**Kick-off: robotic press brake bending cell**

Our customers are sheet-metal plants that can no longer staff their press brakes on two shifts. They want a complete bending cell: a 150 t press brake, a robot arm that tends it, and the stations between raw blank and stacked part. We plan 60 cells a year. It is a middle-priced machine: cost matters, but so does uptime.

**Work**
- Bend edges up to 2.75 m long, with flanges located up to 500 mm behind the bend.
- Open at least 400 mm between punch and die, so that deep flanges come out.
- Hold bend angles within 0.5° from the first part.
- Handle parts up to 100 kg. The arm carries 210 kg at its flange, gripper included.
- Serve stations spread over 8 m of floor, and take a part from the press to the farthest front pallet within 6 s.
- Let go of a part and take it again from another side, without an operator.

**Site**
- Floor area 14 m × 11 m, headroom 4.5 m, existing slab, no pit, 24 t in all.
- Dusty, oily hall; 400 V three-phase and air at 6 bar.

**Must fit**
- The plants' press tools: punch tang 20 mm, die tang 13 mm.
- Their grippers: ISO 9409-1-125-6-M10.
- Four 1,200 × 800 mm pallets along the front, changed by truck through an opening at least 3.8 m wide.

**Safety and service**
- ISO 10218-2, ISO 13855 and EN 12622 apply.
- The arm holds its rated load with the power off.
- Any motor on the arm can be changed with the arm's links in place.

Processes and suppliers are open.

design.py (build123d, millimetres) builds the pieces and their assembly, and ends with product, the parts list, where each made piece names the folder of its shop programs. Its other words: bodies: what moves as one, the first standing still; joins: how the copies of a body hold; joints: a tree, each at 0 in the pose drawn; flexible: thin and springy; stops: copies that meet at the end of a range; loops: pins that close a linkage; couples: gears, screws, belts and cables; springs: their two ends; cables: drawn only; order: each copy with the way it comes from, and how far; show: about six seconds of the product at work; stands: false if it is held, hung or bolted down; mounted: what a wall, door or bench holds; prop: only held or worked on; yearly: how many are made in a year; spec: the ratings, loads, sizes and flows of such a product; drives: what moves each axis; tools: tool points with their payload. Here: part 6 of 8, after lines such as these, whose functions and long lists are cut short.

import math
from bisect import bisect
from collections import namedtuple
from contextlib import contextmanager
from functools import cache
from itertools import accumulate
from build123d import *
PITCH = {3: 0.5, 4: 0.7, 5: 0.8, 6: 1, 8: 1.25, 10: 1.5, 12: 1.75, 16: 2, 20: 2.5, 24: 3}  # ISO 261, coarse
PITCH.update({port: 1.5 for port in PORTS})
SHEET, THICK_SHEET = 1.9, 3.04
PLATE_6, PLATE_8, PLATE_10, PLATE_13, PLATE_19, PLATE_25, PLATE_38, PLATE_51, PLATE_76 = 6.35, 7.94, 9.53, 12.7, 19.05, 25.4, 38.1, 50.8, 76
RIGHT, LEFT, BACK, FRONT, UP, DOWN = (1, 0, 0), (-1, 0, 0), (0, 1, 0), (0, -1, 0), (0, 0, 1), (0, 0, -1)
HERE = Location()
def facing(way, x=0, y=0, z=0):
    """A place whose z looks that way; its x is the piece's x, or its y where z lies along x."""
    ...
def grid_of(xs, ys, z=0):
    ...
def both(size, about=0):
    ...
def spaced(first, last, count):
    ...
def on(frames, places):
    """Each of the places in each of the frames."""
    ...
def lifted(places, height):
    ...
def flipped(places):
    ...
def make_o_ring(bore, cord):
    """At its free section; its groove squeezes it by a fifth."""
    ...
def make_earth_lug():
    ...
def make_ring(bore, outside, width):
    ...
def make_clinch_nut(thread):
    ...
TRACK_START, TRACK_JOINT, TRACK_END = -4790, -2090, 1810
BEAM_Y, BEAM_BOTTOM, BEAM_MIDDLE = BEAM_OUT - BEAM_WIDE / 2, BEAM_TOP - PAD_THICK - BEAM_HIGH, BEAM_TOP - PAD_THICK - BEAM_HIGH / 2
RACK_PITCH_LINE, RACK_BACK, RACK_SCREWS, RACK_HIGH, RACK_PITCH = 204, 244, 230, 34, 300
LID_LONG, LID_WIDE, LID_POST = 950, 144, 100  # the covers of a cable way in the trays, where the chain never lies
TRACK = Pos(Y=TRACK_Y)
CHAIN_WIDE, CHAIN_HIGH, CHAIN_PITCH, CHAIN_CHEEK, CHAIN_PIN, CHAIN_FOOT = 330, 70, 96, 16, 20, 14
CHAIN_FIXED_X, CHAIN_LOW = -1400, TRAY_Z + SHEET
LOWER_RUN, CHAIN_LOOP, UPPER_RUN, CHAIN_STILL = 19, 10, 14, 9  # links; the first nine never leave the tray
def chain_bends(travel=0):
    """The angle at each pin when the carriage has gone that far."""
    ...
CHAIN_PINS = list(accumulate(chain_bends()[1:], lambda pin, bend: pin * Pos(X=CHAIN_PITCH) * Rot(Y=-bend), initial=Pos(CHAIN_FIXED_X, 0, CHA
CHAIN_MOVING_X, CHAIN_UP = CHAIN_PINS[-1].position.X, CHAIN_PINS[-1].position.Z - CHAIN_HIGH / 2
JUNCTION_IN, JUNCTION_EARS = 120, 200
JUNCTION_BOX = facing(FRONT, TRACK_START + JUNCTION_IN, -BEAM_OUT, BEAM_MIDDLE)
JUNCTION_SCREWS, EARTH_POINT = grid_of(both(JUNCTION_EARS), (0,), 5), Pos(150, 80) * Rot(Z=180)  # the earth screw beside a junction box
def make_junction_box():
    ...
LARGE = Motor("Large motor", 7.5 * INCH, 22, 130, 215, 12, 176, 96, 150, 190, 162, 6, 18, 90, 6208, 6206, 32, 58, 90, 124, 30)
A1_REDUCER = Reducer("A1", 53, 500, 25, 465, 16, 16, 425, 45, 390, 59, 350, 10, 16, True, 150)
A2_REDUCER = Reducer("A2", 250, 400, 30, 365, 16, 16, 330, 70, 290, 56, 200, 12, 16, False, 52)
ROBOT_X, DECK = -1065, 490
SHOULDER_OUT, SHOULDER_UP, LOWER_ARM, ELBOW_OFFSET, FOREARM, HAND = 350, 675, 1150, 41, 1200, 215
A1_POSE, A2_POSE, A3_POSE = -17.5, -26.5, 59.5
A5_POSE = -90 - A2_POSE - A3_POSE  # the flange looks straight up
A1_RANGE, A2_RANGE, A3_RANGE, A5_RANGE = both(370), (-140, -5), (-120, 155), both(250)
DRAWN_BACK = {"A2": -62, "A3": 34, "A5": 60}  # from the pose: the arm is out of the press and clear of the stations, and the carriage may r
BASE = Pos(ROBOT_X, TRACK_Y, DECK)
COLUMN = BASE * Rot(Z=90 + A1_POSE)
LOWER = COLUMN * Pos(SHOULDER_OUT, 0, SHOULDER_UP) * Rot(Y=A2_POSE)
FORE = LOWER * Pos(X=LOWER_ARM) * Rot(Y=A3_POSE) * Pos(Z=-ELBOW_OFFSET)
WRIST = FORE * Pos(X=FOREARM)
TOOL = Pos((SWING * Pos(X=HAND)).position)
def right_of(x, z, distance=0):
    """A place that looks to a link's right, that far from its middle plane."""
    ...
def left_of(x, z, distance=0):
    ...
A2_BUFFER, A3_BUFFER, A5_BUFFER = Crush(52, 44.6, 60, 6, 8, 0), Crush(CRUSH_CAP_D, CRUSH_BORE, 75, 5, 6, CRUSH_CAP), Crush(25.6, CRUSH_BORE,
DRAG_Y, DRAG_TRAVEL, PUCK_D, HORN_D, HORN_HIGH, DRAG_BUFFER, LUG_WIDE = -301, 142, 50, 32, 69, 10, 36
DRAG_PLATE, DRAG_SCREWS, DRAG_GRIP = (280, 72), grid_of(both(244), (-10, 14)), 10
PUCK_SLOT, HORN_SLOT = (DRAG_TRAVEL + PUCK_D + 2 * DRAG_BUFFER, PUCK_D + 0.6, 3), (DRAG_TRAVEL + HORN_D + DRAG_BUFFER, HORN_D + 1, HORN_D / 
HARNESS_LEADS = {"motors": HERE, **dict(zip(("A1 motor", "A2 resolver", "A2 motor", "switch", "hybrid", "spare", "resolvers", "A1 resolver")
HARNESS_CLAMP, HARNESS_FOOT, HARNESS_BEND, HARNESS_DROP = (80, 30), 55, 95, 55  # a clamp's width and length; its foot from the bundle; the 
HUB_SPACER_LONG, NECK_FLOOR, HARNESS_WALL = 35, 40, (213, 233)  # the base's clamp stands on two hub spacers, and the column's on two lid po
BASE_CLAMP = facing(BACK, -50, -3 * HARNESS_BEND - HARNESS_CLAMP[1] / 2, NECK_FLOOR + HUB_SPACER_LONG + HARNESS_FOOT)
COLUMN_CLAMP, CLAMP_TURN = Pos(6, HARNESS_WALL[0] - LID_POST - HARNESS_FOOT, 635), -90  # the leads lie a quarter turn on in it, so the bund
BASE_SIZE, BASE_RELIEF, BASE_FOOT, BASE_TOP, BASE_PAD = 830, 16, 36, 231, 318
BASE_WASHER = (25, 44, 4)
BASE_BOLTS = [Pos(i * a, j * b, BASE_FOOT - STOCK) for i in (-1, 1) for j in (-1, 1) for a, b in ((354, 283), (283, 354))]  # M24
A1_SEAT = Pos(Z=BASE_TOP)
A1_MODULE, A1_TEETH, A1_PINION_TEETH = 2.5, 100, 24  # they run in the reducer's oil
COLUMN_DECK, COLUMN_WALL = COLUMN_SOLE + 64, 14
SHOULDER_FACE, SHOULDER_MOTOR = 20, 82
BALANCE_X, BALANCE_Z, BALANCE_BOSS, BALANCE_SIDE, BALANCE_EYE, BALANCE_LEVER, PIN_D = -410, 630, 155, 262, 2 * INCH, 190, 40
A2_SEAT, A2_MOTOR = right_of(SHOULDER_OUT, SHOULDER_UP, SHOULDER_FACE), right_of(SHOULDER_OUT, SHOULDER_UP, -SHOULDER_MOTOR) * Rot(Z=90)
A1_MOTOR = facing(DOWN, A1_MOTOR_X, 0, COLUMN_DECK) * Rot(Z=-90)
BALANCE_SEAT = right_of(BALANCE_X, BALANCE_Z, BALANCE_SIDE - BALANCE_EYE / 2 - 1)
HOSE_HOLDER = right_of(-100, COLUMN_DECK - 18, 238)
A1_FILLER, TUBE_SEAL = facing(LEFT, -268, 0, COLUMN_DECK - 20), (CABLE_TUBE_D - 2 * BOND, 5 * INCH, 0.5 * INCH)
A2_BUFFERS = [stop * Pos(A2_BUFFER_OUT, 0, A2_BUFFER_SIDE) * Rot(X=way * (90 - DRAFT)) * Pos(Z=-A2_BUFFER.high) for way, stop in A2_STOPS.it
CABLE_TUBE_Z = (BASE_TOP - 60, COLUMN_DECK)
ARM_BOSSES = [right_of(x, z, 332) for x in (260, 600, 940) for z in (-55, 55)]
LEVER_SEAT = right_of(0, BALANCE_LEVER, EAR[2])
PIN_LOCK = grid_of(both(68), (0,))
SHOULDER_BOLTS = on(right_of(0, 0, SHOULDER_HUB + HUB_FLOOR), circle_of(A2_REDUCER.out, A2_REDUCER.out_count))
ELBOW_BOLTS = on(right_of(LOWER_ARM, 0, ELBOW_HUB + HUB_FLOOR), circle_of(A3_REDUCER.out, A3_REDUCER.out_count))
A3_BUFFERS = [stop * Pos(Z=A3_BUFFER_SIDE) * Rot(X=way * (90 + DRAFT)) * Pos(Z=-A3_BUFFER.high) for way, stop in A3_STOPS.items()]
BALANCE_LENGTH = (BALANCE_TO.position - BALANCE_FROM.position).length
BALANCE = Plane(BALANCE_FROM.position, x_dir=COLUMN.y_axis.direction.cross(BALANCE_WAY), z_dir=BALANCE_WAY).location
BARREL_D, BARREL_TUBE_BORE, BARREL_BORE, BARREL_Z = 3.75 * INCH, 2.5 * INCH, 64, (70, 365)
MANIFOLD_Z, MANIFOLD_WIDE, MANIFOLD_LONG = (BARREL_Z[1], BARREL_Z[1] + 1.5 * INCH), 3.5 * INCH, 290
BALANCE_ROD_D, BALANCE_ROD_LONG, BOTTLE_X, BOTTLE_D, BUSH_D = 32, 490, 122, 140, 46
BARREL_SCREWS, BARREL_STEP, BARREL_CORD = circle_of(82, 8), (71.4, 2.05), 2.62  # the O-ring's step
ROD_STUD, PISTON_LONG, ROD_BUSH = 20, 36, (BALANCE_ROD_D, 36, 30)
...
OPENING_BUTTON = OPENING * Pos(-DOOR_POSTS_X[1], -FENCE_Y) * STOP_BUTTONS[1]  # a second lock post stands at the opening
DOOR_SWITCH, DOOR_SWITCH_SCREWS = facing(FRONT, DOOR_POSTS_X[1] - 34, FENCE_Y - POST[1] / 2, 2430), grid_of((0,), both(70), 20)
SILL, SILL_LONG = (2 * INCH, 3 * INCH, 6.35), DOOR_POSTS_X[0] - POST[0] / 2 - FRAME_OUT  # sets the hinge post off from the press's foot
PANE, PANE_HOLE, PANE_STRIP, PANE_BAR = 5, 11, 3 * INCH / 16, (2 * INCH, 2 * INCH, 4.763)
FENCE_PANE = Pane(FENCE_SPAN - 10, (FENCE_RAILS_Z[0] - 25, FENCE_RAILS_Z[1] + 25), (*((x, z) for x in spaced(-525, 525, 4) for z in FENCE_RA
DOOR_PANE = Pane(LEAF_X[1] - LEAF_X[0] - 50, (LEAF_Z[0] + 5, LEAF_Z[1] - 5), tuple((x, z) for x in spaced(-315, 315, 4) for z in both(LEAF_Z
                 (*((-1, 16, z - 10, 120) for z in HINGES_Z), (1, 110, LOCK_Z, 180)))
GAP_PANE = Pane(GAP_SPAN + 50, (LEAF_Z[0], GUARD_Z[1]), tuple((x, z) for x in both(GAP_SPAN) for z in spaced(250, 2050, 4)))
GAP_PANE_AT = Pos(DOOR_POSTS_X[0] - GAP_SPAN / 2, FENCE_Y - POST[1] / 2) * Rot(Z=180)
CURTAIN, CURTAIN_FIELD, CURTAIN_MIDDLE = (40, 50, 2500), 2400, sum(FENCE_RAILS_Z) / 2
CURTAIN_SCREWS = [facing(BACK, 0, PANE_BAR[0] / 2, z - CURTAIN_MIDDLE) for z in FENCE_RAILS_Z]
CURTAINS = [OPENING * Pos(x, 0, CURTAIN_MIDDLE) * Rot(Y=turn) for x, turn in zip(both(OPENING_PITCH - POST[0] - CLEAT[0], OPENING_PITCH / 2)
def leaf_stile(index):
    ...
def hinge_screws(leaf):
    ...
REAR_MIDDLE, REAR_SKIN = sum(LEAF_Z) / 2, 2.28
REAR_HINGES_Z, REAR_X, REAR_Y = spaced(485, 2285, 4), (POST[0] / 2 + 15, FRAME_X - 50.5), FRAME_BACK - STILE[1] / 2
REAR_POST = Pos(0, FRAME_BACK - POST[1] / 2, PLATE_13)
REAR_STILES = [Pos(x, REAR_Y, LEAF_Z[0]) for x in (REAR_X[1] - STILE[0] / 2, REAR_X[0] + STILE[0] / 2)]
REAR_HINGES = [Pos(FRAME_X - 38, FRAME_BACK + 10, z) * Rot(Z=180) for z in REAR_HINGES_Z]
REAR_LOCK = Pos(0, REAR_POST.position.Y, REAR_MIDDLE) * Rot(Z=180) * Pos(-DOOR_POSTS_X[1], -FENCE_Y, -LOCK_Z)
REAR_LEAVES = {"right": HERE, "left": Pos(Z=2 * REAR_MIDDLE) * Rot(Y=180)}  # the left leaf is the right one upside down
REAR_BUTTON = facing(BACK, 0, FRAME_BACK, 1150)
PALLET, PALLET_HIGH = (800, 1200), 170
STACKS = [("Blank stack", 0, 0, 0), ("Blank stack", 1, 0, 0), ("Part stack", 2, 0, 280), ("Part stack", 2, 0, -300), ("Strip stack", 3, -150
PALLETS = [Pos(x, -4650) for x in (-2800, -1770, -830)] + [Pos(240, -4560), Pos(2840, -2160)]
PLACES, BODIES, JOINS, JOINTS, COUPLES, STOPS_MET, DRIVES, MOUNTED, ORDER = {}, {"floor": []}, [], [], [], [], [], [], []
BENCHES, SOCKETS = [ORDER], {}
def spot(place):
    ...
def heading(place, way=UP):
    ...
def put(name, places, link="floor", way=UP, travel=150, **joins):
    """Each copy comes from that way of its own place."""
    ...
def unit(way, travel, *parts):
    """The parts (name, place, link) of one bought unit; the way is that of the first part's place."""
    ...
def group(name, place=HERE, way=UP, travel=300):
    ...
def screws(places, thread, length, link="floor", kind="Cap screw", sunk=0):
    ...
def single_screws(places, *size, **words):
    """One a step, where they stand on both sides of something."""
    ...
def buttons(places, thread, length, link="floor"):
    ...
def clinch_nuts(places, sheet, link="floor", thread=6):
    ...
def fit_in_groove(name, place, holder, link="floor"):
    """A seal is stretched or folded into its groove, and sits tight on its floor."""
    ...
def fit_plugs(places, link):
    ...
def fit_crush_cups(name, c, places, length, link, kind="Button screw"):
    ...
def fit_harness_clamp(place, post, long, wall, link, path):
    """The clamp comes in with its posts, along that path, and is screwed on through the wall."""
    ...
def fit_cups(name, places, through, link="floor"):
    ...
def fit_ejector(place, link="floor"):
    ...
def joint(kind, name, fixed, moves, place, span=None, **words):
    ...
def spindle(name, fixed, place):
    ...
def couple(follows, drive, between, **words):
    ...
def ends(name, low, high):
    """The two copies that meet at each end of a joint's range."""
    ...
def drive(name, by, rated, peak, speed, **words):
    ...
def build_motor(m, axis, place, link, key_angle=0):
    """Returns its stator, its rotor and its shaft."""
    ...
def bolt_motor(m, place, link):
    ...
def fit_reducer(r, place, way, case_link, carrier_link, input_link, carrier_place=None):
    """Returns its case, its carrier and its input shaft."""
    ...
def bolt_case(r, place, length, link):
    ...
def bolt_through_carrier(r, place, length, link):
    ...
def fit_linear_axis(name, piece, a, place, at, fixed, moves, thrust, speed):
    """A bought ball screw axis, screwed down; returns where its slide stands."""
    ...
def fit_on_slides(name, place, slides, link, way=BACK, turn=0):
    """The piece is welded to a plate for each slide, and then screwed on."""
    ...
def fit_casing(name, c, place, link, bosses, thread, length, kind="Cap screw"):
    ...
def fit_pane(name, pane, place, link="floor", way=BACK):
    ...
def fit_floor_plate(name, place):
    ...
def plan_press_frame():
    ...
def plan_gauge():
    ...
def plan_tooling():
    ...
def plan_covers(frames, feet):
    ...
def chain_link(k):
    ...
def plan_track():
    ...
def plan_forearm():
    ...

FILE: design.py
def plan_balancer():
    eye_at, barrel_link, rod_link = BALANCE * Pos(Z=BALANCE_LENGTH), "balancer barrel", "balancer rod"
    bush = right_of(0, 0, -BALANCE_EYE / 2)
    with group("balancer", way=UP, travel=450):
        barrel = put("Balancer barrel", BALANCE, barrel_link)
        eye = put("Barrel eye", BALANCE, barrel_link, DOWN, 30, weld=barrel)
        put("Pin bush", BALANCE * bush, barrel_link, UP, 60, press=eye)
        with group("balancer piston", BALANCE, UP, 200):
            piston = put("Balancer rod", eye_at, rod_link)
            fit_in_groove("Balancer piston seal", eye_at * Pos(Z=BALANCE_GROOVE.low + 0.1), piston, rod_link)
            fit_in_groove("Balancer guide ring", eye_at * Pos(Z=BALANCE_BAND.low + 0.1), piston, rod_link)
        put("Barrel O-ring", BALANCE * Pos(Z=BARREL_Z[1] - BARREL_STEP[1] / 2), barrel_link, UP, 250)
        with group("manifold", BALANCE, UP, 300):
            manifold = put("Balancer manifold", BALANCE, barrel_link)
            put("Rod bush", BALANCE * Pos(Z=MANIFOLD_Z[1] - ROD_BUSH[2]), barrel_link, UP, 40, press=manifold)
            put("Balancer seal", BALANCE * Pos(Z=MANIFOLD_Z[0]), barrel_link, DOWN, 20, press=manifold)
            put("Fill valve", on(BALANCE, GALLERY_ENDS), barrel_link, UP, 15)  # one fills and one bleeds
        screws(on(BALANCE, lifted(BARREL_SCREWS, MANIFOLD_Z[1])), 6, 50, barrel_link)
        put("Accumulator", on(BALANCE, flipped(grid_of(both(2 * BOTTLE_X), (0,), MANIFOLD_Z[0]))), barrel_link, UP, 20)
        put("Pressure gauge", BALANCE * GAUGE, barrel_link, UP, 20)
        put("Pressure switch", BALANCE * PRESSURE_SWITCH, barrel_link, UP, 20)
        put("Bellows", BALANCE, rod_link, UP, 260)
        put("Stud M20x50", eye_at * Pos(Z=25 - ROD_EYE[2]), rod_link, UP, 35)
        with group("rod eye", BALANCE, UP, 40):
            rod_eye = put("Rod eye", eye_at * Rot(X=180), rod_link)
            put("Pin bush", eye_at * bush, rod_link, UP, 60, press=rod_eye)
    put("Column pin", COLUMN * BALANCE_SEAT, "column", UP, 130, press="Column-1")
    put("Pin cap", COLUMN * BALANCE_SEAT * Pos(Z=COLUMN_PIN[1]), "column", UP, 20)
    screws(on(COLUMN * BALANCE_SEAT, lifted(PIN_SCREWS, COLUMN_PIN[1] + PLATE_6)), 8, 20, "column")
    put("Lever pin", LOWER * LEVER_SEAT, "lower arm", UP, 130)
    put("Pin lock", LOWER * LEVER_SEAT, "lower arm", UP, 20)
    screws(on(LOWER * LEVER_SEAT, lifted(PIN_SCREWS + PIN_LOCK, PLATE_6)), 8, 20, "lower arm")
    joint("hinge", "balancer swing", "column", barrel_link, BALANCE * left_of(0, 0))
    joint("slide", "balancer stroke", barrel_link, rod_link, eye_at)

def plan_arm():
    a1_seat, a2_seat = BASE * A1_SEAT, COLUMN * A2_SEAT
    with group("base and column", travel=120):
        put("Base", BASE, "carriage")
        fit_harness_clamp(BASE * BASE_CLAMP, "Hub spacer", HUB_SPACER_LONG, NECK_FLOOR - BASE_RELIEF, "carriage", [(0, 0, -150)])
        _, carrier, sleeve = fit_reducer(A1_REDUCER, a1_seat, UP, "carriage", "column", "A1 input", COLUMN * A1_SEAT)
        bolt_case(A1_REDUCER, a1_seat, 65, "carriage")
        gear = put("A1 gear", COLUMN, "A1 input", UP, 40, press=sleeve)
        with group("column", travel=200):
            column = put("Column", COLUMN, "column")
            put("Cable tube", COLUMN, "column", DOWN, 90, glue=column)
        bolt_through_carrier(A1_REDUCER, COLUMN * A1_SEAT, 110, "column")
        put("Tube seal", COLUMN * A1_SEAT * Pos(Z=1 - A1_REDUCER.depth), "A1 input", DOWN, 40, press=sleeve)
        fit_plugs(COLUMN * A1_FILLER, "column")
    for place in on(BASE, BASE_BOLTS):
        put("Base washer", place, "carriage", UP, 30)
    single_screws(on(BASE, lifted(BASE_BOLTS, BASE_WASHER[2])), 24, 70, "carriage", "Hex bolt")
    fit_harness_clamp(COLUMN * COLUMN_CLAMP, "Lid post", LID_POST, HARNESS_WALL[1] - HARNESS_WALL[0], "column", [(0, -10, 0), (-166, 0, 0), (0, -90, 0), (0, 0, 350)])
    with group("A1 motor", travel=560):
        stator, rotor, shaft = build_motor(LARGE, "A1", COLUMN * A1_MOTOR, "column", 180 / A1_PINION_TEETH)
        pinion = put("A1 pinion", COLUMN * A1_MOTOR * Rot(Z=180 / A1_PINION_TEETH), "A1 rotor", UP, 70, glue=shaft)
    bolt_motor(LARGE, COLUMN * A1_MOTOR, "column")
    put("Hose holder", COLUMN * HOSE_HOLDER, "column")
    screws(COLUMN * HOSE_HOLDER * Pos(Z=8), 10, 25, "column")
    spindle("A1 input", "column", COLUMN * facing(DOWN))
    couple("A1 input", "A1", [sleeve, carrier], ratio=-A1_REDUCER.ratio, unit=True)
    couple("A1 rotor", "A1 input", [pinion, gear], ratio=-A1_TEETH / A1_PINION_TEETH)
    drive("A1", (stator, rotor), 4500, 8000, 105)
    _, carrier, sleeve = fit_reducer(A2_REDUCER, a2_seat, UP, "column", "lower arm", "A2 rotor", LOWER * right_of(0, 0, SHOULDER_FACE))
    bolt_case(A2_REDUCER, a2_seat, 65, "column")
    with group("A2 motor", COLUMN * A2_MOTOR, DOWN, 260):
        stator, rotor, shaft = build_motor(LARGE, "A2", COLUMN * A2_MOTOR, "column", -90)
    bolt_motor(LARGE, COLUMN * A2_MOTOR, "column")
    couple("A2 rotor", "A2", [sleeve, carrier], ratio=-A2_REDUCER.ratio, unit=True)
    drive("A2", (stator, rotor), 6300, 12700, 105)  # the motor alone; weight and payload ask 10,000, of which the counterbalance takes 7,600; the brake holds 15,000 without it
    fit_crush_cups("Shoulder buffer", A2_BUFFER, on(COLUMN, A2_BUFFERS), 20, "column", "Cap screw")
    put("Lower arm", LOWER, "lower arm", FRONT, 120)
    screws(on(LOWER, SHOULDER_BOLTS), 16, 65, "lower arm")
    fit_crush_cups("Elbow stop sleeve", A3_BUFFER, on(LOWER, A3_BUFFERS), 16, "lower arm")
    plan_balancer()
    with group("forearm", FORE, BACK, 100):
        plan_forearm()
    screws(on(LOWER, ELBOW_BOLTS), 16, 65, "lower arm")
    for name, (floor, _) in HUB_FLOORS.items():
        cover = LOWER * floor * Pos(Z=HUB_SPACER_LONG)
        put("Hub spacer", on(cover, HUB_SPACERS), "lower arm", UP, 130)
        put(f"{name} cover", cover, "lower arm", UP, 200)
        buttons(on(cover, lifted(HUB_SPACERS, SHEET)), 6, 12, "lower arm")
    fit_casing("Arm box", ARM_BOX, LOWER * ARM_BOX_AT, "lower arm", on(LOWER, ARM_BOSSES), 8, 16, "Button screw")


def plan_fittings():
    with group("connector box", way=FRONT):
        box = put("Connector box", BASE, "carriage")
        put("Connector lid", BASE, "carriage", BACK, weld=box)
        clinch_nuts(on(BASE, flipped(lifted(HOOD_SCREWS, -SHEET - THICK_SHEET))), box, "carriage")
        clinch_nuts(on(BASE, on(PLUGS, flipped(lifted(PLUG_SCREWS, -6 - THICK_SHEET)))), box, "carriage", 5)
        put("Cable grommet", BASE * BOARD_PORT, "carriage", UP, 12)
    past_deck = lambda copy, rise: {"put": [copy], "path": [[0, 0, 60], [0, -8, 0], [0, 0, rise], [600, 0, 0]]}
    track = put("Drag track", BASE * DRAG, "carriage", UP, 25)
    ORDER[-1] = past_deck(track, 88)
    pads = put("Drag buffer", on(BASE * DRAG, grid_of(both(PUCK_SLOT[0] - DRAG_BUFFER), (0,))), "carriage", UP, 25, glue=track)
    puck = put("Drag stop", BASE * DRAG, "drag stop", UP, 115)
    ORDER[-1] = past_deck(put("Drag cover", BASE * DRAG * Pos(Z=PLATE_19), "carriage"), 70)
    screws(on(BASE, lifted(LID_SCREWS, PLATE_19 + DRAG_GRIP)), 12, 50, "carriage", sunk=70)
    joint("slide", "drag stop", "carriage", "drag stop", BASE * DRAG * facing(RIGHT, z=PLATE_19 / 2), both(DRAG_TRAVEL), holds_by="load")
    ends("drag stop", *((puck, pad) for pad in pads))
    put("Heavy plug", on(BASE, PLUGS), "carriage")
    buttons(on(BASE, on(PLUGS, PLUG_SCREWS)), 5, 16, "carriage")
    put("Board spacer", on(BASE * BOARD, BOARD_HOLES), "carriage", UP, 10)
    put("Resolver board", BASE * BOARD, "carriage", UP, 20)
    screws(on(BASE * BOARD, lifted(BOARD_HOLES, BOARD_THICK)), 3, 6, "carriage")
    put("Connector hood", BASE * HOOD, "carriage", DOWN, 330)
    buttons(on(BASE, HOOD_SCREWS), 6, 12, "carriage")
    put("Dowel", TOOL * FLANGE_DOWEL * Pos(Z=-10), "tool", UP, 15, press="Tool flange-1")
    unit(UP, 40, ("Changer head", TOOL, "tool"), ("Swivel ring", SWIVEL, "swing"))
    screws(on(TOOL, lifted(CHANGER_SCREWS, CHANGER_ROBOT - 17)), 10, 50, "tool", sunk=17)
    buttons(on(SWIVEL, lifted(SWIVEL_HOLES, TORQUE_ARM[1])), 6, 16, "swing")
    with group("gripper", way=UP, travel=40):
        put("Changer plate", TOOL * Pos(Z=CHANGER_ROBOT), "tool")
        put("Gripper plate", TOOL, "tool", UP, 20)
        screws(on(TOOL, lifted(CHANGER_SCREWS, GRIPPER_Z + PLATE_10)), 10, 25, "tool")
        put("Parking block", TOOL, "tool", UP, 20)
        screws(on(TOOL, PARK_SCREWS), 8, 30, "tool")
        fit_cups("Gripper cup", on(TOOL, CUPS), PLATE_10, "tool")
        fit_ejector(TOOL * EJECTOR, "tool")
    aslant = Pos(TOOL.position.X, TOOL.position.Y, DIE_TOP) * Rot(Z=-25) * facing(RIGHT)
    put("Blank", Pos(Z=DIE_TOP), "blank", heading(aslant), 1500)
    joint("slide", "blank", "tool", "blank", aslant, (0, 1500), loose=True)  # vacuum holds it on the cups


def plan_rack():
    plates = {y: fit_floor_plate("Rack plate", Pos(RACK_AT, y)) for y in (*RACK_POSTS_Y, RACK_LEG_Y)}
    corners = on(grid_of((RACK_AT,), plates), plate_corners(*RACK_PLATE))
    for k, place in enumerate(corners, 1):
        with group(f"levelling screw {k}", travel=20):
            screws(place * Pos(Z=LEVELLING_LONG - PLATE_13), LEVELLING_D, LEVELLING_LONG)
            put(f"Nut M{LEVELLING_D}", place, way=DOWN, travel=30)
    posts = [put("Rack post", Pos(RACK_AT, y, PLATE_13), weld=plates[y]) for y in RACK_POSTS_Y]
    posts += [put("Rack leg", Pos(RACK_AT, y + inward * RACK_LEG_ASIDE, PLATE_13), weld=plates[y]) for y, inward in zip(plates, (-1, 1, 0))]
    for k, z in enumerate(SHELVES_Z):
        shelf = put("Shelf", facing(FRONT, SHELF_X, RACK_POSTS_Y[0] + 20, z - SHELF[1] / 2), way=RIGHT, weld=posts[:2] + posts[2:] * (z < RACK_LEG))
        lips = put("Shelf lip", [facing(FRONT, x, RACK_POSTS_Y[0] + 20, z) for x in both(TANG_SLOT + SHELF_LIP[0], SHELF_X)], way=BACK, travel=30, weld=shelf)
        first, count = STORED.get(k, (0, 0))
        if count:
            put("Stored tool", [Pos(SHELF_X, first + n * (TOOL_LONG + 3), z + SHELF_LIP[1]) * Rot(Z=90) for n in range(count)], rests=lips)
            ORDER[-1] = {"put": ORDER[-1]["put"], "path": [[0, 0, 22], [150, 0, 0]]}


def plan_stands():
    duct = put("Floor duct", facing(RIGHT, FLOOR_DUCT_X[0], FLOOR_DUCT_Y, FLOOR_DUCT[1] / 2))
    MOUNTED.append(duct)
    saddles = []
    for x in STANDS_X:
        cheeks = put("Stand cheek", grid_of(both(STAND_WIDE - STAND_WALL, x - STAND_WIDE / 2), STAND_Y[1:]), way=FRONT, weld=duct)
        put("Stand foot", Pos(x, STAND_Y[0]), way=FRONT, weld=put("Stand front", Pos(x, STAND_Y[0]), way=FRONT, weld=cheeks))
        saddles.append(put("Stand saddle", Pos(x, STAND_Y[1]), weld=cheeks))
        put("Locating pin", on(Pos(x, STAND_Y[1]), STAND_PINS[x != STANDS_X[0]:]), travel=20)
    for name, gripper in (("Long", LONG_GRIPPER), ("Short", SHORT_GRIPPER)):
        place = parked_at(gripper)
        with group(f"{name} gripper"):
            bar = put(f"{name} gripper bar", place, rests=[saddle for saddle, x in zip(saddles, STANDS_X) if x in stands_under(gripper)])
            dock = place * parked_dock(gripper)
            put("Dock plate", dock, way=LEFT, weld=bar)
            put("Changer plate", dock * Pos(Z=PLATE_10 + CHANGER_TOOL) * Rot(X=180), way=DOWN)
            screws(on(dock, flipped(CHANGER_SCREWS)), 10, 25)
            fit_ejector(dock * DOCK_EJECTOR)
            fit_cups(f"{name} gripper cup", on(place, parked_cups(gripper)), PARKED_BAR[0])


def plan_regrip():
    plinth = put("Regrip plinth", facing(DOWN, z=REGRIP_PLINTH[2]), way=DOWN)
    MOUNTED.append(plinth)
    sides = put("Regrip side", [Pos(Y=y) for y in REGRIP_Y], weld=plinth)
    put("Regrip face", REGRIP_FACE, way=BACK, weld=sides)
    for name, a, place, at in zip(("Lower", "Upper"), REGRIP_AXIS, REGRIP_AXES, REGRIP_ARMS_AT):
        link = f"{name.lower()} regrip arm"
        slide = fit_linear_axis(link, f"{name} regrip axis", a, place, at, "floor", link, 2000, 300)
        fit_on_slides("Regrip arm", slide * REGRIP_ARM_AT, [slide], link)
        fit_cups("Regrip cup", on(slide * REGRIP_ARM_AT, REGRIP_CUPS_AT), REGRIP_ARM[0], link)
        fit_ejector(slide * REGRIP_ARM_AT * REGRIP_EJECTOR, link)


def plan_table():
    plate = fit_floor_plate("Table foot", TABLE_STAND * Pos(sum(TABLE_LEGS_X) / 2, -135))
    put("Table plate", TABLE, weld=put("Table leg", [TABLE_STAND * Pos(X=x) for x in TABLE_LEGS_X], weld=plate))
    for name, place, length in TABLE_FENCES:
        put(name, TABLE * place, travel=30)
        screws(on(TABLE * place, fence_screws(length)), 6, 25)


def stand_post(name, place):
    return put(name, place * Pos(Z=PLATE_13), weld=fit_floor_plate("Fence plate", place))


def cleats_of(bay, pitch):
    """Those on a bay's first post, and those on its second; the bay runs along x, and the cell lies toward -y."""
    return [[bay * facing(BACK, x, PANE_BAR[0] / 2, z) for z in FENCE_RAILS_Z] for x in both(pitch - POST[0] - CLEAT[0], pitch / 2)]


def plan_fence():
    foot = lambda place: (round(place.position.X), round(place.position.Y))
    posts = {foot(place): stand_post(name, place) for name, place in (*zip(("Hinge post", "Lock post"), grid_of(DOOR_POSTS_X, (FENCE_Y,))), ("Lock post", OPENING))}
    bays = [Pos(x, y) * Rot(Z=turn) * Pos(X=k * FENCE_PITCH) for x, y, turn, count in FENCE_RUNS for k in range(count)]
    for bay, pitch in [*((bay, FENCE_PITCH) for bay in bays), (OPENING, OPENING_PITCH)]:
        for end, cleats in zip((bay, bay * Pos(X=pitch)), cleats_of(bay, pitch)):
            if foot(end) not in posts:
                posts[foot(end)] = stand_post("Fence post", end)
            put("Fence cleat", cleats, travel=40, weld=posts[foot(end)])
    upright, filler = Pos(Z=FENCE_RAILS_Z[0] + PANE_BAR[1] / 2) * Rot(Z=-90), posts[LAST_POST_X, FENCE_Y]
    for x in both(PANE_BAR[1], LAST_POST_X + POST[0] / 2 + PANE_BAR[1]):  # two mullions fill the slot beside the left side guard
        filler = put("Mullion", Pos(x, FENCE_Y) * upright, way=LEFT, weld=filler)
    for k, bay in enumerate(bays, 1):
        with group(f"fence frame {k}", bay, FRONT, 100):
            rails = put("Fence rail", [bay * facing(RIGHT, POST[0] / 2, 0, z) * Rot(Z=180) for z in FENCE_RAILS_Z], way=RIGHT)
            put("Mullion", bay * Pos(X=FENCE_PITCH / 2) * upright, way=RIGHT, weld=rails)
        buttons(lifted(sum(cleats_of(bay, FENCE_PITCH), []), PLATE_6), 6, 12)
        fit_pane("Fence pane", FENCE_PANE, bay * Pos(FENCE_PITCH / 2, -PANE_BAR[0] / 2) * Rot(Z=180))
    put("Light curtain", CURTAINS, way=FRONT, travel=100)
    buttons(on(CURTAINS, lifted(CURTAIN_SCREWS, PLATE_6)), 6, 12)
    put("Stop button", OPENING_BUTTON, travel=40)
    plan_door([posts[x, FENCE_Y] for x in DOOR_POSTS_X])


def plan_door(posts):
    put("Lintel", facing(RIGHT, DOOR_POSTS_X[0] + POST[0] / 2, FENCE_Y, FENCE_HIGH - POST[1] / 2), way=BACK, weld=posts)
    door_stop = put("Door stop", OUTSIDE, way=BACK, weld=posts[1])
    with group("door", way=BACK):
        stiles = [put(name, leaf_stile(k), "door", RIGHT) for k, name in enumerate(("Hinge stile", "Lock stile"))]
        rails = put("Door rail", [facing(RIGHT, LEAF_X[0] + LIGHT_TUBE[0], LEAF_Y, z) for z in both(LEAF_Z[1] - LEAF_Z[0] - LIGHT_TUBE[1], sum(LEAF_Z) / 2)], "door", RIGHT, weld=stiles)
        put("Switch flag", HERE, "door", FRONT, weld=stiles[1])
        fit_pane("Door pane", DOOR_PANE, Pos(sum(LEAF_X) / 2, LEAF_Y + STILE[1] / 2), "door")
        hinges = [unit(FRONT, 30, ("Hinge fixed leaf", pivot, "floor"), ("Hinge moving leaf", pivot, "door")) for pivot in HINGES]
        buttons(hinge_screws(1), 6, 16, "door")
    buttons(hinge_screws(0), 6, 16)
    unit(FRONT, 80, ("Door lock", OUTSIDE, "floor"), ("Door handle", OUTSIDE, "door"))
    buttons(on(OUTSIDE, LOCK_SCREWS), 6, 16)
    buttons(on(OUTSIDE, HANDLE_SCREWS), 6, 16, "door")
    put("Escape release", HERE, "door", FRONT)
    buttons(RELEASE_SCREWS, 6, 16, "door")
    put("Stop button", STOP_BUTTONS, travel=40)
    buttons(POST_SCREWS, 8, 16)
    put("Door switch", DOOR_SWITCH, travel=30)
    screws(on(DOOR_SWITCH, DOOR_SWITCH_SCREWS), 6, 30, sunk=20)
    put("Floor bar", facing(RIGHT, FRAME_OUT, FENCE_Y - 10, PLATE_13 + SILL[1] / 2), way=LEFT, travel=700, weld=posts[0])
    fit_pane("Gap pane", GAP_PANE, GAP_PANE_AT, way=LEFT)
    joint("hinge", "door", "floor", "door", HINGES[0] * facing(DOWN), (0, DOOR_OPENS), holds_by="hand")
    ends("door", (stiles[1], door_stop), (stiles[0], hinges[0][0]))


def plan_rear_doors():
    post = put("Rear post", REAR_POST, way=BACK, weld=[fit_floor_plate("Fence plate", REAR_POST * Pos(Z=-PLATE_13)), "Frame tie-1"])
    put("Stop button", REAR_BUTTON, travel=40)
    for hand, leaf in REAR_LEAVES.items():
        link, lock, pivots = f"{hand} rear door", leaf * REAR_LOCK, on(leaf, REAR_HINGES)
        door_stop = put("Door stop", lock, way=FRONT, weld=post)
        with group(link, way=BACK):
            stiles = [put(name, leaf * place, link, RIGHT) for name, place in zip(("Rear hinge stile", "Rear lock stile"), REAR_STILES)]
            rails = put("Rear door rail", [leaf * facing(RIGHT, REAR_X[0] + STILE[0], REAR_Y, z) for z in spaced(*both(LEAF_Z[1] - LEAF_Z[0] - LIGHT_TUBE[1], REAR_MIDDLE), 3)], link, RIGHT, weld=stiles)
            put("Rear door", leaf, link, FRONT, weld=stiles + rails)
            hinges = [unit(FRONT, 30, ("Hinge fixed leaf", pivot, "floor"), ("Hinge moving leaf", pivot, link)) for pivot in pivots]
            buttons(on(pivots, HINGE_SCREWS[1]), 6, 16, link)
        buttons(on(pivots, HINGE_SCREWS[0]), 6, 16)
        unit(FRONT, 80, ("Door lock", lock, "floor"), ("Door handle", lock, link))
        buttons(on(lock, LOCK_SCREWS), 6, 16)
        buttons(on(lock, HANDLE_SCREWS), 6, 16, link)
        joint("hinge", link, "floor", link, pivots[0] * facing(DOWN), (0, DOOR_OPENS), holds_by="hand")
        ends(link, (stiles[1], door_stop), (stiles[0], hinges[0][0]))


def plan_pallets():
    pallets = put("Pallet", PALLETS)
    MOUNTED.extend(pallets)  # they stand on pins in the floor and are lifted off
    for name, k, x, y in STACKS:
        put(name, PALLETS[k] * Pos(x, y, PALLET_HIGH), rests=pallets[k])


def plan_axes():
    """The arm's ranges are counted from its pose."""
    joint("hinge", "A1", "carriage", "column", COLUMN, [end - A1_POSE for end in A1_RANGE])
    joint("hinge", "A2", "column", "lower arm", LOWER * left_of(0, 0), [end - A2_POSE for end in A2_RANGE])
    joint("hinge", "A3", "lower arm", "forearm", LOWER * left_of(LOWER_ARM, 0), [end - A3_POSE for end in A3_RANGE])
    joint("hinge", "A4", "forearm", "wrist", WRIST * along(0), both(700))
    joint("hinge", "A5", "wrist", "swing", WRIST * left_of(0, 0), [end - A5_POSE for end in A5_RANGE])
    joint("hinge", "A6", "swing", "tool", TOOL, both(700))


def plan():
    plan_axes()
    side_frames, feet = plan_press_frame()
    plan_gauge()
    plan_tooling()
    plan_covers(side_frames, feet)
    for part in (plan_track, plan_arm, plan_fittings, plan_rack, plan_stands, plan_regrip, plan_table, plan_fence, plan_rear_doors, plan_pallets):
        part()


def threads(places, thread, depth, male=False):
    """The threads of a bought piece."""
    return [{"male": male, "d": thread, "pitch": PITCH[thread], "from": spot(place), "to": spot(place * Pos(Z=-depth))} for place in on(places, HERE)]


# ---------------------------------------------------------------- cables and hoses
CABLES = []
POWER, SIGNAL, AIR, CONDUIT, EARTH = "#202024 rubber", "#34383a rubber", "#2a62c8 plastic", "black rubber", "#8cb428 plastic"


def via(link, frame, *points):
    return [(link, frame * Pos(point)) for point in points]


def cable(d, finish, way):
    points = [place.position for _, place in way]
    legs = [(b - a).normalized() for a, b in zip(points, points[1:])]
    turns = [legs[0], *((a + b).normalized() for a, b in zip(legs, legs[1:])), legs[-1]]
    CABLES.append({"d": d, "finish": finish, "through": [[link, spot(place), [round(v, 3) for v in turn]] for (link, place), turn in zip(way, turns)]})


def earth_lead(link, lug, *way):
    cable(6, EARTH, via(link, lug, (24, 0, 1), (45, 0, 14)) + list(way))


def vacuum_line(link, ejector, cups, through, *between):
    """From the ejector past every stem's end, where a tee branches off."""
    ends = [(link, cup * Pos(Z=-through - STEM_OUT - 4)) for cup in cups]
    cable(8, AIR, via(link, ejector, (-27, 0, 50), (-55, 0, 50)) + list(between) + ends)

def chain_way(y):
    """From the track's junction box under the beams, up through the tray and through every link."""
    start, window = TRACK_START + JUNCTION_IN + y / 2, CHAIN_FIXED_X + 300
    ground = via("floor", TRACK, (start, -365, BEAM_MIDDLE - 95), (start, -350, 70), (start + 40, -240, 25), (start + 330, y, 25), (window - 200, y, 25), (window + 10, y, 45), (window + 70, y, 125), (window, y, 196))
    return ground + [(chain_link(k), TRACK * pin * Pos(Y=-y)) for k, pin in enumerate(CHAIN_PINS)] + via("carriage", BASE, (BRACKET_X, y, CHAIN_UP - DECK + CHAIN_HIGH / 2 + 5))


def through_a1(name):
    """One lead's way from outside the base's clamp to the top of the column's."""
    bend = lambda start, angle: start * Pos(Y=math.copysign(HARNESS_BEND, angle)) * Rot(X=-angle) * Pos(Y=-math.copysign(HARNESS_BEND, angle))
    neck = lifted(BASE_CLAMP, -HARNESS_CLAMP[1] / 2) + lifted(BASE_CLAMP, HARNESS_CLAMP[1] / 2)
    leg = bend(neck[1], 90) * Pos(Z=HARNESS_DROP)
    loop = [bend(neck[1], 45), bend(neck[1], 90), *(Pos(X=-BASE_CLAMP.position.X * angle / 180) * bend(leg, -angle) for angle in spaced(0, 180, 5)), Pos(Z=CABLE_TUBE_Z[0])]
    rise = [Pos(0, 8, COLUMN_DECK), *(COLUMN_CLAMP * Pos(Z=z) for z in both(HARNESS_CLAMP[1]))]
    lane = HARNESS_LEADS[name]
    return [("carriage", BASE * place * lane) for place in neck + loop] + [("column", COLUMN * place * Rot(Z=CLAMP_TURN) * lane) for place in rise]


def port(c, frame, link, end, k):
    y, z = c.ports[k]
    return via(link, frame, *((c.xs[end] + x, y, z) for x in (-45, 45)))


def wire_track():
    for k, (d, finish, y) in enumerate(((18, AIR, -100), (26, POWER, -60), (14, SIGNAL, -20))):
        x = PLUGS[k].position.X
        cable(d, finish, chain_way(y) + via("carriage", BASE, (-520, y - 130, 260), (-480, -420 - 25 * k, 110), (x - 190, -510 - 15 * k, -40), (x - 60, -502, -50), (x, -500, 30), (x, -500, 90)))
    for (d, finish, y), socket in zip(((9, SIGNAL, 60), (14, POWER, 100)), SOCKETS["track"]):
        cable(d, finish, chain_way(y) + via("carriage", BASE, (-560, y + 130, 300), (-640, y + 290, 250)) + socket)
    cable(6, SIGNAL, chain_way(20) + via("carriage", BASE, (-590, -150, 220), (-700, -215, 80), (-750, -220, -20), (-680, -RACK_SCREWS, -60)) + via("carriage", BASE * LIMIT_SWITCH, (-90, 0, 25), (-19, 0, 25)))
    earth_lead("floor", TRACK * JUNCTION_BOX * EARTH_POINT, *via("floor", TRACK * JUNCTION_BOX, (85, 75, 40)))
    earth_lead("carriage", BASE * CARRIAGE_EARTH, *via("carriage", BASE, (-300, -455, 20), (-120, -500, 25), (PLUGS[1].position.X, -500, 90)))


def wire_arm():
    arm_box, valve_box = LOWER * ARM_BOX_AT, FORE * VALVE_BOX_AT
    plug = [via("carriage", BASE * place, (0, 0, 0), (0, 0, -40)) for place in PLUGS]
    board = via("carriage", BASE * BOARD, (-70, 0, 70), (-108, 0, 40), (-115, 0, -10), (-115, -60, -40), (-115, -170, -55))
    link, *resolver = [via("carriage", BASE * BOARD, (x + 6, y, 6), (x + 6, y, 32), (x - 4, y / 2, 62)) for x, y in (LINK_SOCKET, *RESOLVER_SOCKETS)]
    to_window = lambda z: via("column", COLUMN, (22, 75, 715), (85, 108, 742), (150, 150, 718), (180, 215, 655 + z / 2), (160, 283, 605 + z))
    tail = lambda z: via("column", COLUMN, (90, 310, 590 + z), (-130, 320, 570 + z), (-340, 270, 550 + z), (-520, 190, 540 + z), (-580, 0, 535 + z), (-556, -146, 530 + z))
    holder = [("column", COLUMN * HOSE_HOLDER * eye) for eye in HOLDER_EYES]
    inner = [*tail(58), *via("column", COLUMN, (-470, -345, 560), (-300, -372, 515)), holder[0], *via("column", COLUMN, (140, -375, 500), (285, -385, 575), (350, -387, 720)), *port(ARM_BOX, arm_box, "lower arm", 0, 0)]
    outer = [*tail(0), *via("column", COLUMN, (-490, -300, 510), (-320, -420, 510)), holder[1], *via("column", COLUMN, (150, -445, 495), (310, -465, 535), (395, -482, 645)), *port(ARM_BOX, arm_box, "lower arm", 0, 1)]
    guide = via("forearm", FORE * HOSE_GUIDE, *((0, 0, z) for z in GUIDE_ENDS))
    loop = via("forearm", FORE, (-455, -265, -50), (-385, -230, 90), (-200, -200, 245), (10, -180, 297), (165, -145, 298)) + guide[:1]
    dress = [*port(ARM_BOX, arm_box, "lower arm", 1, 0), *via("forearm", FORE, (-60, -400, 190), (-155, -405, 265), (-280, -390, 205), (-375, -370, 20), (-435, -330, -110)), *loop, guide[1],
             *via("forearm", FORE, (415, -140, 205), (690, -195, 55), (820, -265, -20)), *via("wrist", WRIST, (-230, -315, -50), (-115, -275, 5)), *via("swing", SWIVEL * SWIVEL_SOCKET, (10, 25, 140), (0, 0, SOCKET_LONG), (0, 0, 15))]
    harness = [*port(ARM_BOX, arm_box, "lower arm", 1, 1), *via("forearm", FORE, (70, -430, 90), (230, -320, 140), (350, -215, 145), (385, -115, 175), (330, -28, 245)), *port(VALVE_BOX, valve_box, "forearm", 1, 0)[::-1]]
    arch = via("column", COLUMN, (-292, 45, 640), (-280, 65, 745), (-185, 105, 810), (-50, 175, 810), (90, 262, 770), (190, 275, 810))
    for way in (inner, outer, dress, harness):
        cable(HOSE_D, CONDUIT, way)
    for (_, before), (owner, place), (_, after) in (dress[k - 1:k + 2] for k in (-8, -7, -6, -5)):  # the protector rings
        way = ((place.position - before.position).normalized() + (after.position - place.position).normalized()).normalized()
        cable(HOSE_COLLAR[0], CONDUIT, [(owner, Pos(place.position + way * end)) for end in both(HOSE_COLLAR[1])])
    cable(HOSE_D - 10, CONDUIT, arch)
    spine = Spline(*(place.position for _, place in loop))
    across = lambda t: Plane(spine @ t, x_dir=(spine % t).cross(FORE.y_axis.direction), z_dir=spine % t).location
    coils = [across(t) * Rot(Z=90 * k) * Pos(X=RETURN_SPRING.mean / 2) for k, t in enumerate(spaced(0, 1, 4 * RETURN_SPRING.coils + 1))]
    cable(RETURN_SPRING.wire, "steel", [("forearm", place) for place in coils])  # the return spring, and the collars behind it and before the guide
    for place in (across(0) * Rot(X=180), guide[1][1]):
        cable(HOSE_COLLAR[0], CONDUIT, via("forearm", place, (0, 0, 0), (0, 0, HOSE_COLLAR[1])))
    terminal = via("forearm", valve_box, (105, 0, 45))
    turn_in_box = via("lower arm", arm_box, (930, -20, 150), (880, 25, 100), (930, 70, 55))
    cable(18, AIR, plug[0] + through_a1("hybrid") + to_window(58) + inner + via("lower arm", arm_box, (600, 25, 100)) + harness + terminal)
    cable(18, AIR, terminal + harness[::-1] + turn_in_box + dress)  # lock, unlock, blowing air and 24 V for the tool changer, through its swivel
    past_valves = lambda side: via("forearm", valve_box, (105, side * 72, 55), (-110, side * 72, 55), (-180, side * 42, 48), (MOTOR_TERMINALS.position.X + 45, side * 38, 45))
    cable(26, POWER, plug[1] + through_a1("motors") + to_window(0) + outer + harness + past_valves(1))
    earth_lead("forearm", valve_box * BOX_EARTH, *via("forearm", valve_box * MOTOR_TERMINALS, (70, 15, 22), (45, 18, 22)))
    cable(5, SIGNAL, via("balancer barrel", BALANCE * PRESSURE_SWITCH, (0, 0, 36), (0, 0, 60)) + via("balancer barrel", BALANCE, (40, -85, 250), (45, -70, 80)) + (plug[2] + through_a1("switch") + to_window(58) + inner[:7])[::-1])
    cable(16, SIGNAL, board + through_a1("resolvers") + to_window(0) + outer + harness + past_valves(-1))
    for lead in resolver[2:]:
        cable(6, SIGNAL, lead + board[:1])
    cable(9, SIGNAL, plug[2] + board[:0:-1] + link[::-1])
    for k, (kind, d, finish, sources) in enumerate((("resolver", 9, SIGNAL, [lead + board[1:] for lead in resolver]), ("motor", 14, POWER, [plug[1]] * 2))):
        cable(d, finish, sources[0] + through_a1(f"A1 {kind}") + via("column", COLUMN, (-28, 65, 700 + 15 * k), (-45, 115 + 10 * k, 718 + 15 * k), (-55, 165 + 15 * k, 660), (-52, 150 + 15 * k, 570 - 30 * k)) + SOCKETS["A1"][k])
        cable(d, finish, sources[1] + through_a1(f"A2 {kind}") + via("column", COLUMN, (10, 65, 715), (-45, 125, 690), (-105, 150, 590), (-200, 128, 500), (-285, 55, 560)) + arch + SOCKETS["A2"][k])
        back = via("forearm", valve_box * MOTOR_TERMINALS, (-45, 32 * k - 16, 50)) + via("forearm", valve_box, *((VALVE_BOX.xs[0] + x, 24 * k - 12, VALVE_BOX.ports[0][1]) for x in (20, -45)))
        cable(d, finish, back + via("forearm", FORE, (-435, 80, 262), (-360, 140, 245), (-150, 185, 228), (100, 270 - 25 * k, 215), (160, 312 - 32 * k, 175)) + SOCKETS["A3"][k])
        cable(d, finish, back + via("forearm", FORE, (-440, -55, 235), (-410 + 20 * k, -90, 205)) + SOCKETS["A4"][k])
        for axis in ("A5", "A6"):
            cable(d, finish, back + via("forearm", FORE, (-440, 70, 215), (-410, 140, 60), (-385 + 32 * k, 145, -115), (-383 + 32 * k, 20 if axis == "A6" else -90, -175), (-383 + 32 * k, -200 if axis == "A6" else -105, -160)) + SOCKETS[axis][k])
    cable(8, AIR, via("tool", TOOL, (-80, 0, 70), (-100, -25, 55), (-123, -45, 40)))
    cable(5, SIGNAL, via("tool", TOOL, (-78, -15, 75), (-100, -40, 70), (-123, -55, 65)))
    vacuum_line("tool", TOOL * EJECTOR, on(TOOL, [CUPS[k] for k in (0, 2, 3, 1)]), PLATE_10)
    vacuum_line("tool", TOOL * EJECTOR, on(TOOL, [CUPS[k] for k in (5, 4, 6, 7)]), PLATE_10, *via("tool", TOOL, (-270, 40, 45), (-240, 185, 50), (0, 190, 60)))


def wire_press():
    top, valve_x = TIE_TOP + 130, FRAME_X + VALVE_X
    floor = lambda *points: via("floor", HERE, *points)
    start = lambda k: floor((835 + 13 * k, TIE_Y, top), (835 + 13 * k, TIE_Y, top + 400))
    from_pump = lambda y, z: via("floor", PUMP, (330, y, z), (470, y, z + 30), (540, y, z + 300))
    off_tie = lambda x: floor((x, TIE_Y - 60, top - 65), (x, 1030, 660), (x, 985, 400), (x, 1000, 120))
    under_door = lambda side: floor(*((side * x, y, z) for x, y, z in ((1130, 1150, 14), (1200, 1520, 10), (1270, 2030, 10), (1700, 2110, 10), (2050, 1400, 8))))
    to_regrip = lambda k: (floor((815, TIE_Y + 14 * k, top - 60)) + off_tie(720) + floor((560, 1000, 20), (400, 1000, 14), (-900, 1000, 14)) + under_door(-1)
                           + floor((-2080, 500, 8), (-2215, -10 - 14 * k, 8), (-2500, -50 - 14 * k, 8), (-3480, -70 - 14 * k, 8), (-3690, -170, 90), (-3680, -330, 420)))
    cable(24, POWER, floor((815, TIE_Y - 40, top - 60), (500, TIE_Y - 110, top - 90), (-350, TIE_Y - 125, top - 90), (-480, TIE_Y - 100, top - 40)))
    for d, stub, mouth in ((STUB_D, SUCTION_STUB, PUMP_SUCTION), (RETURN_D, RETURN_STUB, PUMP_RETURN)):
        cable(d, CONDUIT, via("floor", stub, (0, 0, STUB_LONG), (0, 0, 400)) + via("floor", PUMP * mouth, (0, 0, 500), (0, 0, 0)))
    for k, side in enumerate(SIDES):
        mirrored = lambda link, *points: via(link, HERE, *((side * x, y, z) for x, y, z in points))
        cable(32, CONDUIT, from_pump(-40 * side, 200) + mirrored("floor", (500, 620, 2900), (950, 300, 3380), (1080, 75, PREFILL_Z), (valve_x - VALVE_WIDE / 2, 55, PREFILL_Z)))
        cable(STUB_D, CONDUIT, via("floor", PREFILL_STUBS[k], (0, 0, STUB_LONG)) + mirrored("floor", (valve_x, 110, PREFILL_Z)))
        cable(16, "steel", mirrored("floor", (1268, 30, ROD_PORT_Z), (1260, 100, ROD_PORT_Z + 5), (1215, 175, 2940), (1195, 180, 3400), (1190, 120, HOOK_Z + 12), (1195, 15, HOOK_Z + 18), (valve_x - VALVE_WIDE / 2, -20, HOOK_Z + 18)))
        cable(10, CONDUIT, start(1 + k) + mirrored("floor", (1180, 700, 2500), (1170, 400, 3480), (1250, 230, HOOK_Z + 132), (valve_x, 130, HOOK_Z + 132)))
        cable(7, SIGNAL, start(3 + k) + mirrored("floor", (1250, 330, 1500), (1480, 280, 1520), (1560, 220, 1800)) + mirrored("ram", (SCALE_X + 60, 120, 1980), (SCALE_X + 11, 120, 1980)))
        cable(7, SIGNAL, start(5 + k) + mirrored("floor", (1250, 330, 1560), (1500, 270, 1560), (1720, 260, 1750)) + mirrored("ram", (1745, 120, 1900), (1745, 45, 1900)))
        cable(6, CONDUIT, start(7 + k) + mirrored("floor", (1200, 1290, 3000), (1280, 1300, 3560), (1450, 1230, 3640), (1600, 900, 3650), (1800, 830, 3660), (COVER_X, LIGHT_Y, LIGHT_LEAD_Z)))
        motor = lambda link, axis: via(link, axis, (0, 40, -AXIS_MOTOR - 50), (0, 40, -AXIS_MOTOR))
        hand, motor_z = ("right", -AXIS_MOTOR / 2) if side > 0 else ("left", GAUGE_SIDEWAYS.long + AXIS_MOTOR / 2)
        cable(12, POWER, start(9) + mirrored("floor", (1180, 1330, 1150)) + motor("floor", DEPTH_AXES[k]))
        cable(12, POWER, start(10) + mirrored("floor", (1000, 900, 1250)) + via("gauge beam", SIDEWAYS_AXIS, (-130, 60, motor_z), (0, 160, motor_z), (0, 74, motor_z)))
        cable(12, POWER, start(10) + floor((FINGERS_X[k] + 200, 900, 1000), (FINGERS_X[k], 560, 640)) + motor(f"{hand} gauge slide", HEIGHT_AXES[k]))
        cable(12, POWER, to_regrip(k) + floor((-3660, -450, 1800), (-3620, -500, 3150)) + motor("floor", REGRIP_AXES[k]))
        link, arm = f"{('lower', 'upper')[k]} regrip arm", REGRIP_AXES[k] * Pos(Z=REGRIP_ARMS_AT[k]) * REGRIP_ARM_AT
        to_ejector = floor((-3680, -640, 480), (-3560, -780, 560)) + via("floor", REGRIP_FACE, (-250, -140, 2350 - 1300 * k)) + via(link, arm, (-130, -120, 440), (-110, 110, 430), (0, 190, 340))
        for d, finish, lane, y in ((12, AIR, 2, 0), (6, SIGNAL, 4, 14)):
            cable(d, finish, to_regrip(k + lane) + to_ejector + via(link, arm * REGRIP_EJECTOR, (95, y, 70), (27, y, 50)))
        vacuum_line(link, arm * REGRIP_EJECTOR, on(arm, REGRIP_CUPS_AT), REGRIP_ARM[0], *via(link, arm, (-50, 60, 520)))
    cable(12, CONDUIT, from_pump(0, 150) + floor((300, 900, 2300), (620, 420, 2400), (720, 330, 2050)) + via("ram", HERE, (760, 200, 1720), (760, 50, 1680)))
    cable(12, CONDUIT, from_pump(-20, 150) + floor((700, 800, 1750), (1200, 430, 1550), (1250, 200, 1280), (1250, 55, 1260)))
    earth_lead("floor", PRESS_TERMINALS * EARTH_POINT, *via("floor", PRESS_TERMINALS, (85, 75, 40)))
    through_throat = start(0) + floor((1250, 330, 1330), (1560, 260, 1330))
    cable(8, POWER, through_throat + floor((1590, 140, 1000), (1750, -20, 800), (2040, 70, 880), (RAIL_X[1] - 40, 75, RAIL_Z), (RAIL_X[1] - 40, CHEEK_Y + 110, RAIL_Z)))
    under_rail = floor((1540, 0, 985), (1520, -85, 992), (1480, -97, 992), (1400, -97, 992), (-200, -97, 992), (-290, -100, 980), (-340, -125, 820))
    sensor_loop = under_rail + floor((-270, -125, 725), (0, -125, 720), (800, -125, 740), (905, -120, 790), (940, -110, 960), (1020, -110, 980), (1450, -110, 980))  # its chain and its slack lie under the cover and are left out
    cable(7, SIGNAL, through_throat + sensor_loop + via("angle sensor", Pos(X=SENSOR_X), (-200, -135, 980), (-20, -185, 1000), (0, -185, 1215)))
    to_post = floor((815, TIE_Y - 15, top - 90)) + off_tie(750) + floor((500, 1150, 30), (130, 1380, 50), (60, 1445, 120), (42, 1434, 260), (42, 1434, 600))
    for x, z in ((42, REAR_MIDDLE - 70), (-42, REAR_MIDDLE - 70), (0, REAR_BUTTON.position.Z - 15)):
        cable(8, "white rubber", to_post + floor((x, FRAME_BACK + 6, z - 90), (x, FRAME_BACK + 6, z)))
    door = off_tie(1100) + under_door(1) + floor((2062, 620, 5), (2260, 380, 5), (2530, 290, 5), (2940, 252, 5), (3315, 295, 5), (3520, 230, 60))
    outside, inside = floor((3545, 195, 300), (3545, 185, 600)), floor((3550, FENCE_Y, 80), (3545, 78, 200), (3542, 80, 600))  # under the next bay's rail
    off, low = 95, FENCE_RAILS_Z[0]  # the leads to the opening run outside the lower rails
    corner = lambda x, side, y, way: floor(*((x + side * dx, y + way * dy, low) for dx, dy in ((-400, off), (-200, off), (0, off), (off, 0), (off, -200), (off, -400))))
    round_fence = lambda x, side: corner(x, side, FENCE_Y, 1) + corner(x, side, FENCE_FRONT, -1)[::-1]
    to_opening = floor((3750, FENCE_Y + off, low)) + round_fence(FENCE_RIGHT, 1)
    to_curtain = lambda side, x: floor(*((x - side * dx, FENCE_FRONT - dy, z) for dx, dy, z in ((-400, off, low), (-200, off, low), (30, off, 90), (76, 40, 70), (76, 0, 110), (76, 0, CURTAIN_MIDDLE - CURTAIN[2] / 2))))
    leads = [outside + floor((3545, 200, 900), (3540, 215, LOCK_Z), (DOOR_POSTS_X[1], 215, LOCK_Z)),
             *(rise + via("floor", button, (62, 0, 15), (15, 0, 9)) for rise, button in zip((inside, outside), STOP_BUTTONS)),
             inside + floor((3560, 80, 1400), (3600, 60, 1940)) + via("floor", DOOR_SWITCH, (10, -190, 22), (0, -48, 20)),
             to_opening + to_curtain(1, OPENING_X[1]),
             to_opening + via("floor", OPENING, (-400, off, low), (-200, off, low), (-65, 70, low + 120), (-62, 66, low + 400)) + via("floor", OPENING_BUTTON, (-62, 70, 15), (-45, 10, 12), (-15, 0, 9))]
    for k, lead in enumerate(leads):
        cable(8, "white rubber", floor((985 - 15 * (k // 4), TIE_Y + 15 * (k % 4), top - 60)) + door + lead)
    cable(8, "white rubber", to_regrip(-1)[:-5] + floor((-2170, 340, 20), (-2330, FENCE_Y + off + 15, 110), (-2600, FENCE_Y + off, low)) + round_fence(FENCE_LEFT, -1) + to_curtain(-1, OPENING_X[0]))


def wire_parked_grippers():
    for gripper in (LONG_GRIPPER, SHORT_GRIPPER):
        bar, half = parked_at(gripper), len(gripper[2]) // 2
        dock, cups = bar * parked_dock(gripper), on(bar, parked_cups(gripper))
        cable(10, AIR, via("floor", dock, (0, 80, 30), (0, 108, 0), (0, 80, -45), (0, 27, -50)))
        cable(5, SIGNAL, via("floor", dock, (-14, 79, 30), (-14, 104, 0), (-14, 80, -45), (-14, 27, -50)))
        for run, side in ((cups[half - 1::-1], -1), (cups[half:], 1)):
            vacuum_line("floor", dock * DOCK_EJECTOR, run, PARKED_BAR[0], *via("floor", dock, (45, side * 110, -30), (70, side * 112, 75)))


def wire_cell():
    wire_parked_grippers()
    wire_track()
    wire_arm()
    wire_press()


def work_cycle():
    """The ram opens, the arm draws the part out, turns it over on its way along the track and sets it down on a pallet."""
    clear, over_pallet = {"A1": 0, "A4": 0, "A6": 0, **DRAWN_BACK}, {"A1": -152, "A2": -58, "A3": 42, "A4": 180, "A5": 70, "A6": 80}
    follows_itself = (LOWER_RUN, LOWER_RUN + 2, LOWER_RUN + 4)

    def on_the_way(part):
        travel = part * CHAIN_LOOP * CHAIN_PITCH
        bends = {chain_link(k): now - then for k, (now, then) in enumerate(zip(chain_bends(travel), chain_bends())) if chain_link(k).startswith("chain") and k not in follows_itself}
        return {"track": travel, **{axis: round(clear[axis] + (over_pallet[axis] - clear[axis]) * part, 1) for axis in clear}, **bends}

    return [{"move": {"ram": 300, "gauge depth": -250, "angle sensor": -800}, "seconds": 0.9},
            {"move": {"A2": -14, "A3": 10, "A5": 4, "right gauge sideways": -400, "left gauge height": 100}, "seconds": 0.7},
            {"move": {**clear, "lower regrip arm": -400, "upper regrip arm": 400}, "seconds": 0.8},
            *({"move": on_the_way(part), "seconds": 0.5, "steady": True} for part in spaced(0.2, 1, 5)),
            {"move": {"A2": -7, "A3": 32, "A5": 91}, "seconds": 1.2}]


plan()
wire_cell()


if __name__ == "__main__":
    assembly = Compound(children=[
        *[place * make_frame_foot() for place in PLACES["Frame foot"]],  # Frame foot
        *[place * make_side_frame() for place in PLACES["Side frame"]],  # Side frame
        *[place * make_frame_tie() for place in PLACES["Frame tie"]],  # Frame tie
        *[place * make_junction_box() for place in PLACES["Junction box"]],  # Junction box
        *[place * make_earth_lug() for place in PLACES["Earth lug"]],  # Earth lug
        *[place * make_oil_tank() for place in PLACES["Oil tank"]],  # Oil tank
        *[place * make_hose_stub(STUB_D) for place in PLACES["Prefill stub"]],  # Prefill stub
        *[place * make_lower_beam() for place in PLACES["Lower beam"]],  # Lower beam
        *[place * make_front_plate() for place in PLACES["Front plate"]],  # Front plate
        *[place * make_pump_set() for place in PLACES["Pump set"]],  # Pump set
        *[place * make_breather() for place in PLACES["Breather"]],  # Breather
        *[place * make_cylinder_barrel() for place in PLACES["Cylinder barrel"]],  # Cylinder barrel
        *[place * make_cylinder_cap() for place in PLACES["Cylinder cap"]],  # Cylinder cap
        *[place * make_cylinder_collar() for place in PLACES["Cylinder collar"]],  # Cylinder collar
        *[place * make_port_elbow() for place in PLACES["Port elbow"]],  # Port elbow
        *[place * make_piston_rod() for place in PLACES["Piston rod"]],  # Piston rod
        *[place * make_ring(PISTON_GROOVE.floor - 3.4, CYLINDER_BORE + 0.6, 10) for place in PLACES["Piston seal"]],  # Piston seal
        *[place * make_cylinder_gland() for place in PLACES["Cylinder gland"]],  # Cylinder gland
        *[place * make_ring(PISTON_ROD_D - 0.6, ROD_GROOVE.floor + 3.6, 10) for place in PLACES["Rod seal"]],  # Rod seal
        *[place * make_o_ring(GLAND_GROOVE.floor - 0.7, 3.53) for place in PLACES["Gland O-ring"]],  # Gland O-ring
        *[place * make_guide_rail() for place in PLACES["Guide rail"]],  # Guide rail
        *[place * make_guide_block() for place in PLACES["Guide block"]],  # Guide block
        *[place * make_valve_block() for place in PLACES["Valve block"]],  # Valve block
        *[place * make_ram() for place in PLACES["Ram"]],  # Ram
        *[place * make_rod_shoe() for place in PLACES["Rod shoe"]],  # Rod shoe
        *[place * make_ram_end() for place in PLACES["Ram end"]],  # Ram end
        *[place * make_scale() for place in PLACES["Glass scale"]],  # Glass scale
        *[place * make_scale_head() for place in PLACES["Scale head"]],  # Scale head
        *[place * make_axis_body(GAUGE_DEPTH) for place in PLACES["Depth axis body"]],  # Depth axis body
        *[place * make_axis_slide() for place in PLACES["Depth axis slide"]],  # Depth axis slide
        *[place * make_gauge_beam() for place in PLACES["Gauge beam"]],  # Gauge beam
        *[place * make_slide_plate() for place in PLACES["Slide plate"]],  # Slide plate
        *[place * make_axis_body(GAUGE_SIDEWAYS) for place in PLACES["Sideways axis body"]],  # Sideways axis body
        *[place * make_axis_slide() for place in PLACES["Sideways axis slide"]],  # Sideways axis slide
        *[place * make_axis_body(GAUGE_HEIGHT) for place in PLACES["Height axis body"]],  # Height axis body
        *[place * make_axis_slide() for place in PLACES["Height axis slide"]],  # Height axis slide
        *[place * make_gauge_finger() for place in PLACES["Gauge finger"]],  # Gauge finger
        *[place * make_upper_clamp() for place in PLACES["Upper clamp"]],  # Upper clamp
        *[place * make_lower_clamp() for place in PLACES["Lower clamp"]],  # Lower clamp
        *[place * make_die() for place in PLACES["Die"]],  # Die
        *[place * make_punch() for place in PLACES["Punch"]],  # Punch
        *[place * make_laser_guard() for place in PLACES["Laser guard"]],  # Laser guard
        *[place * make_angle_sensor() for place in PLACES["Angle sensor"]],  # Angle sensor
        *[place * make_sensor_rail() for place in PLACES["Sensor rail"]],  # Sensor rail
        *[place * make_front_panel() for place in PLACES["Front panel"]],  # Front panel
        *[place * make_clinch_nut(6) for place in PLACES["Clinch nut M6"]],  # Clinch nut M6
        *[place * make_edge_bar() for place in PLACES["Edge bar"]],  # Edge bar
        *[place * make_cover_post() for place in PLACES["Cover post"]],  # Cover post
        *[place * make_throat_wall(1) for place in PLACES["Right throat wall"]],  # Right throat wall
        *[place * make_corner_cover(1) for place in PLACES["Right corner cover"]],  # Right corner cover
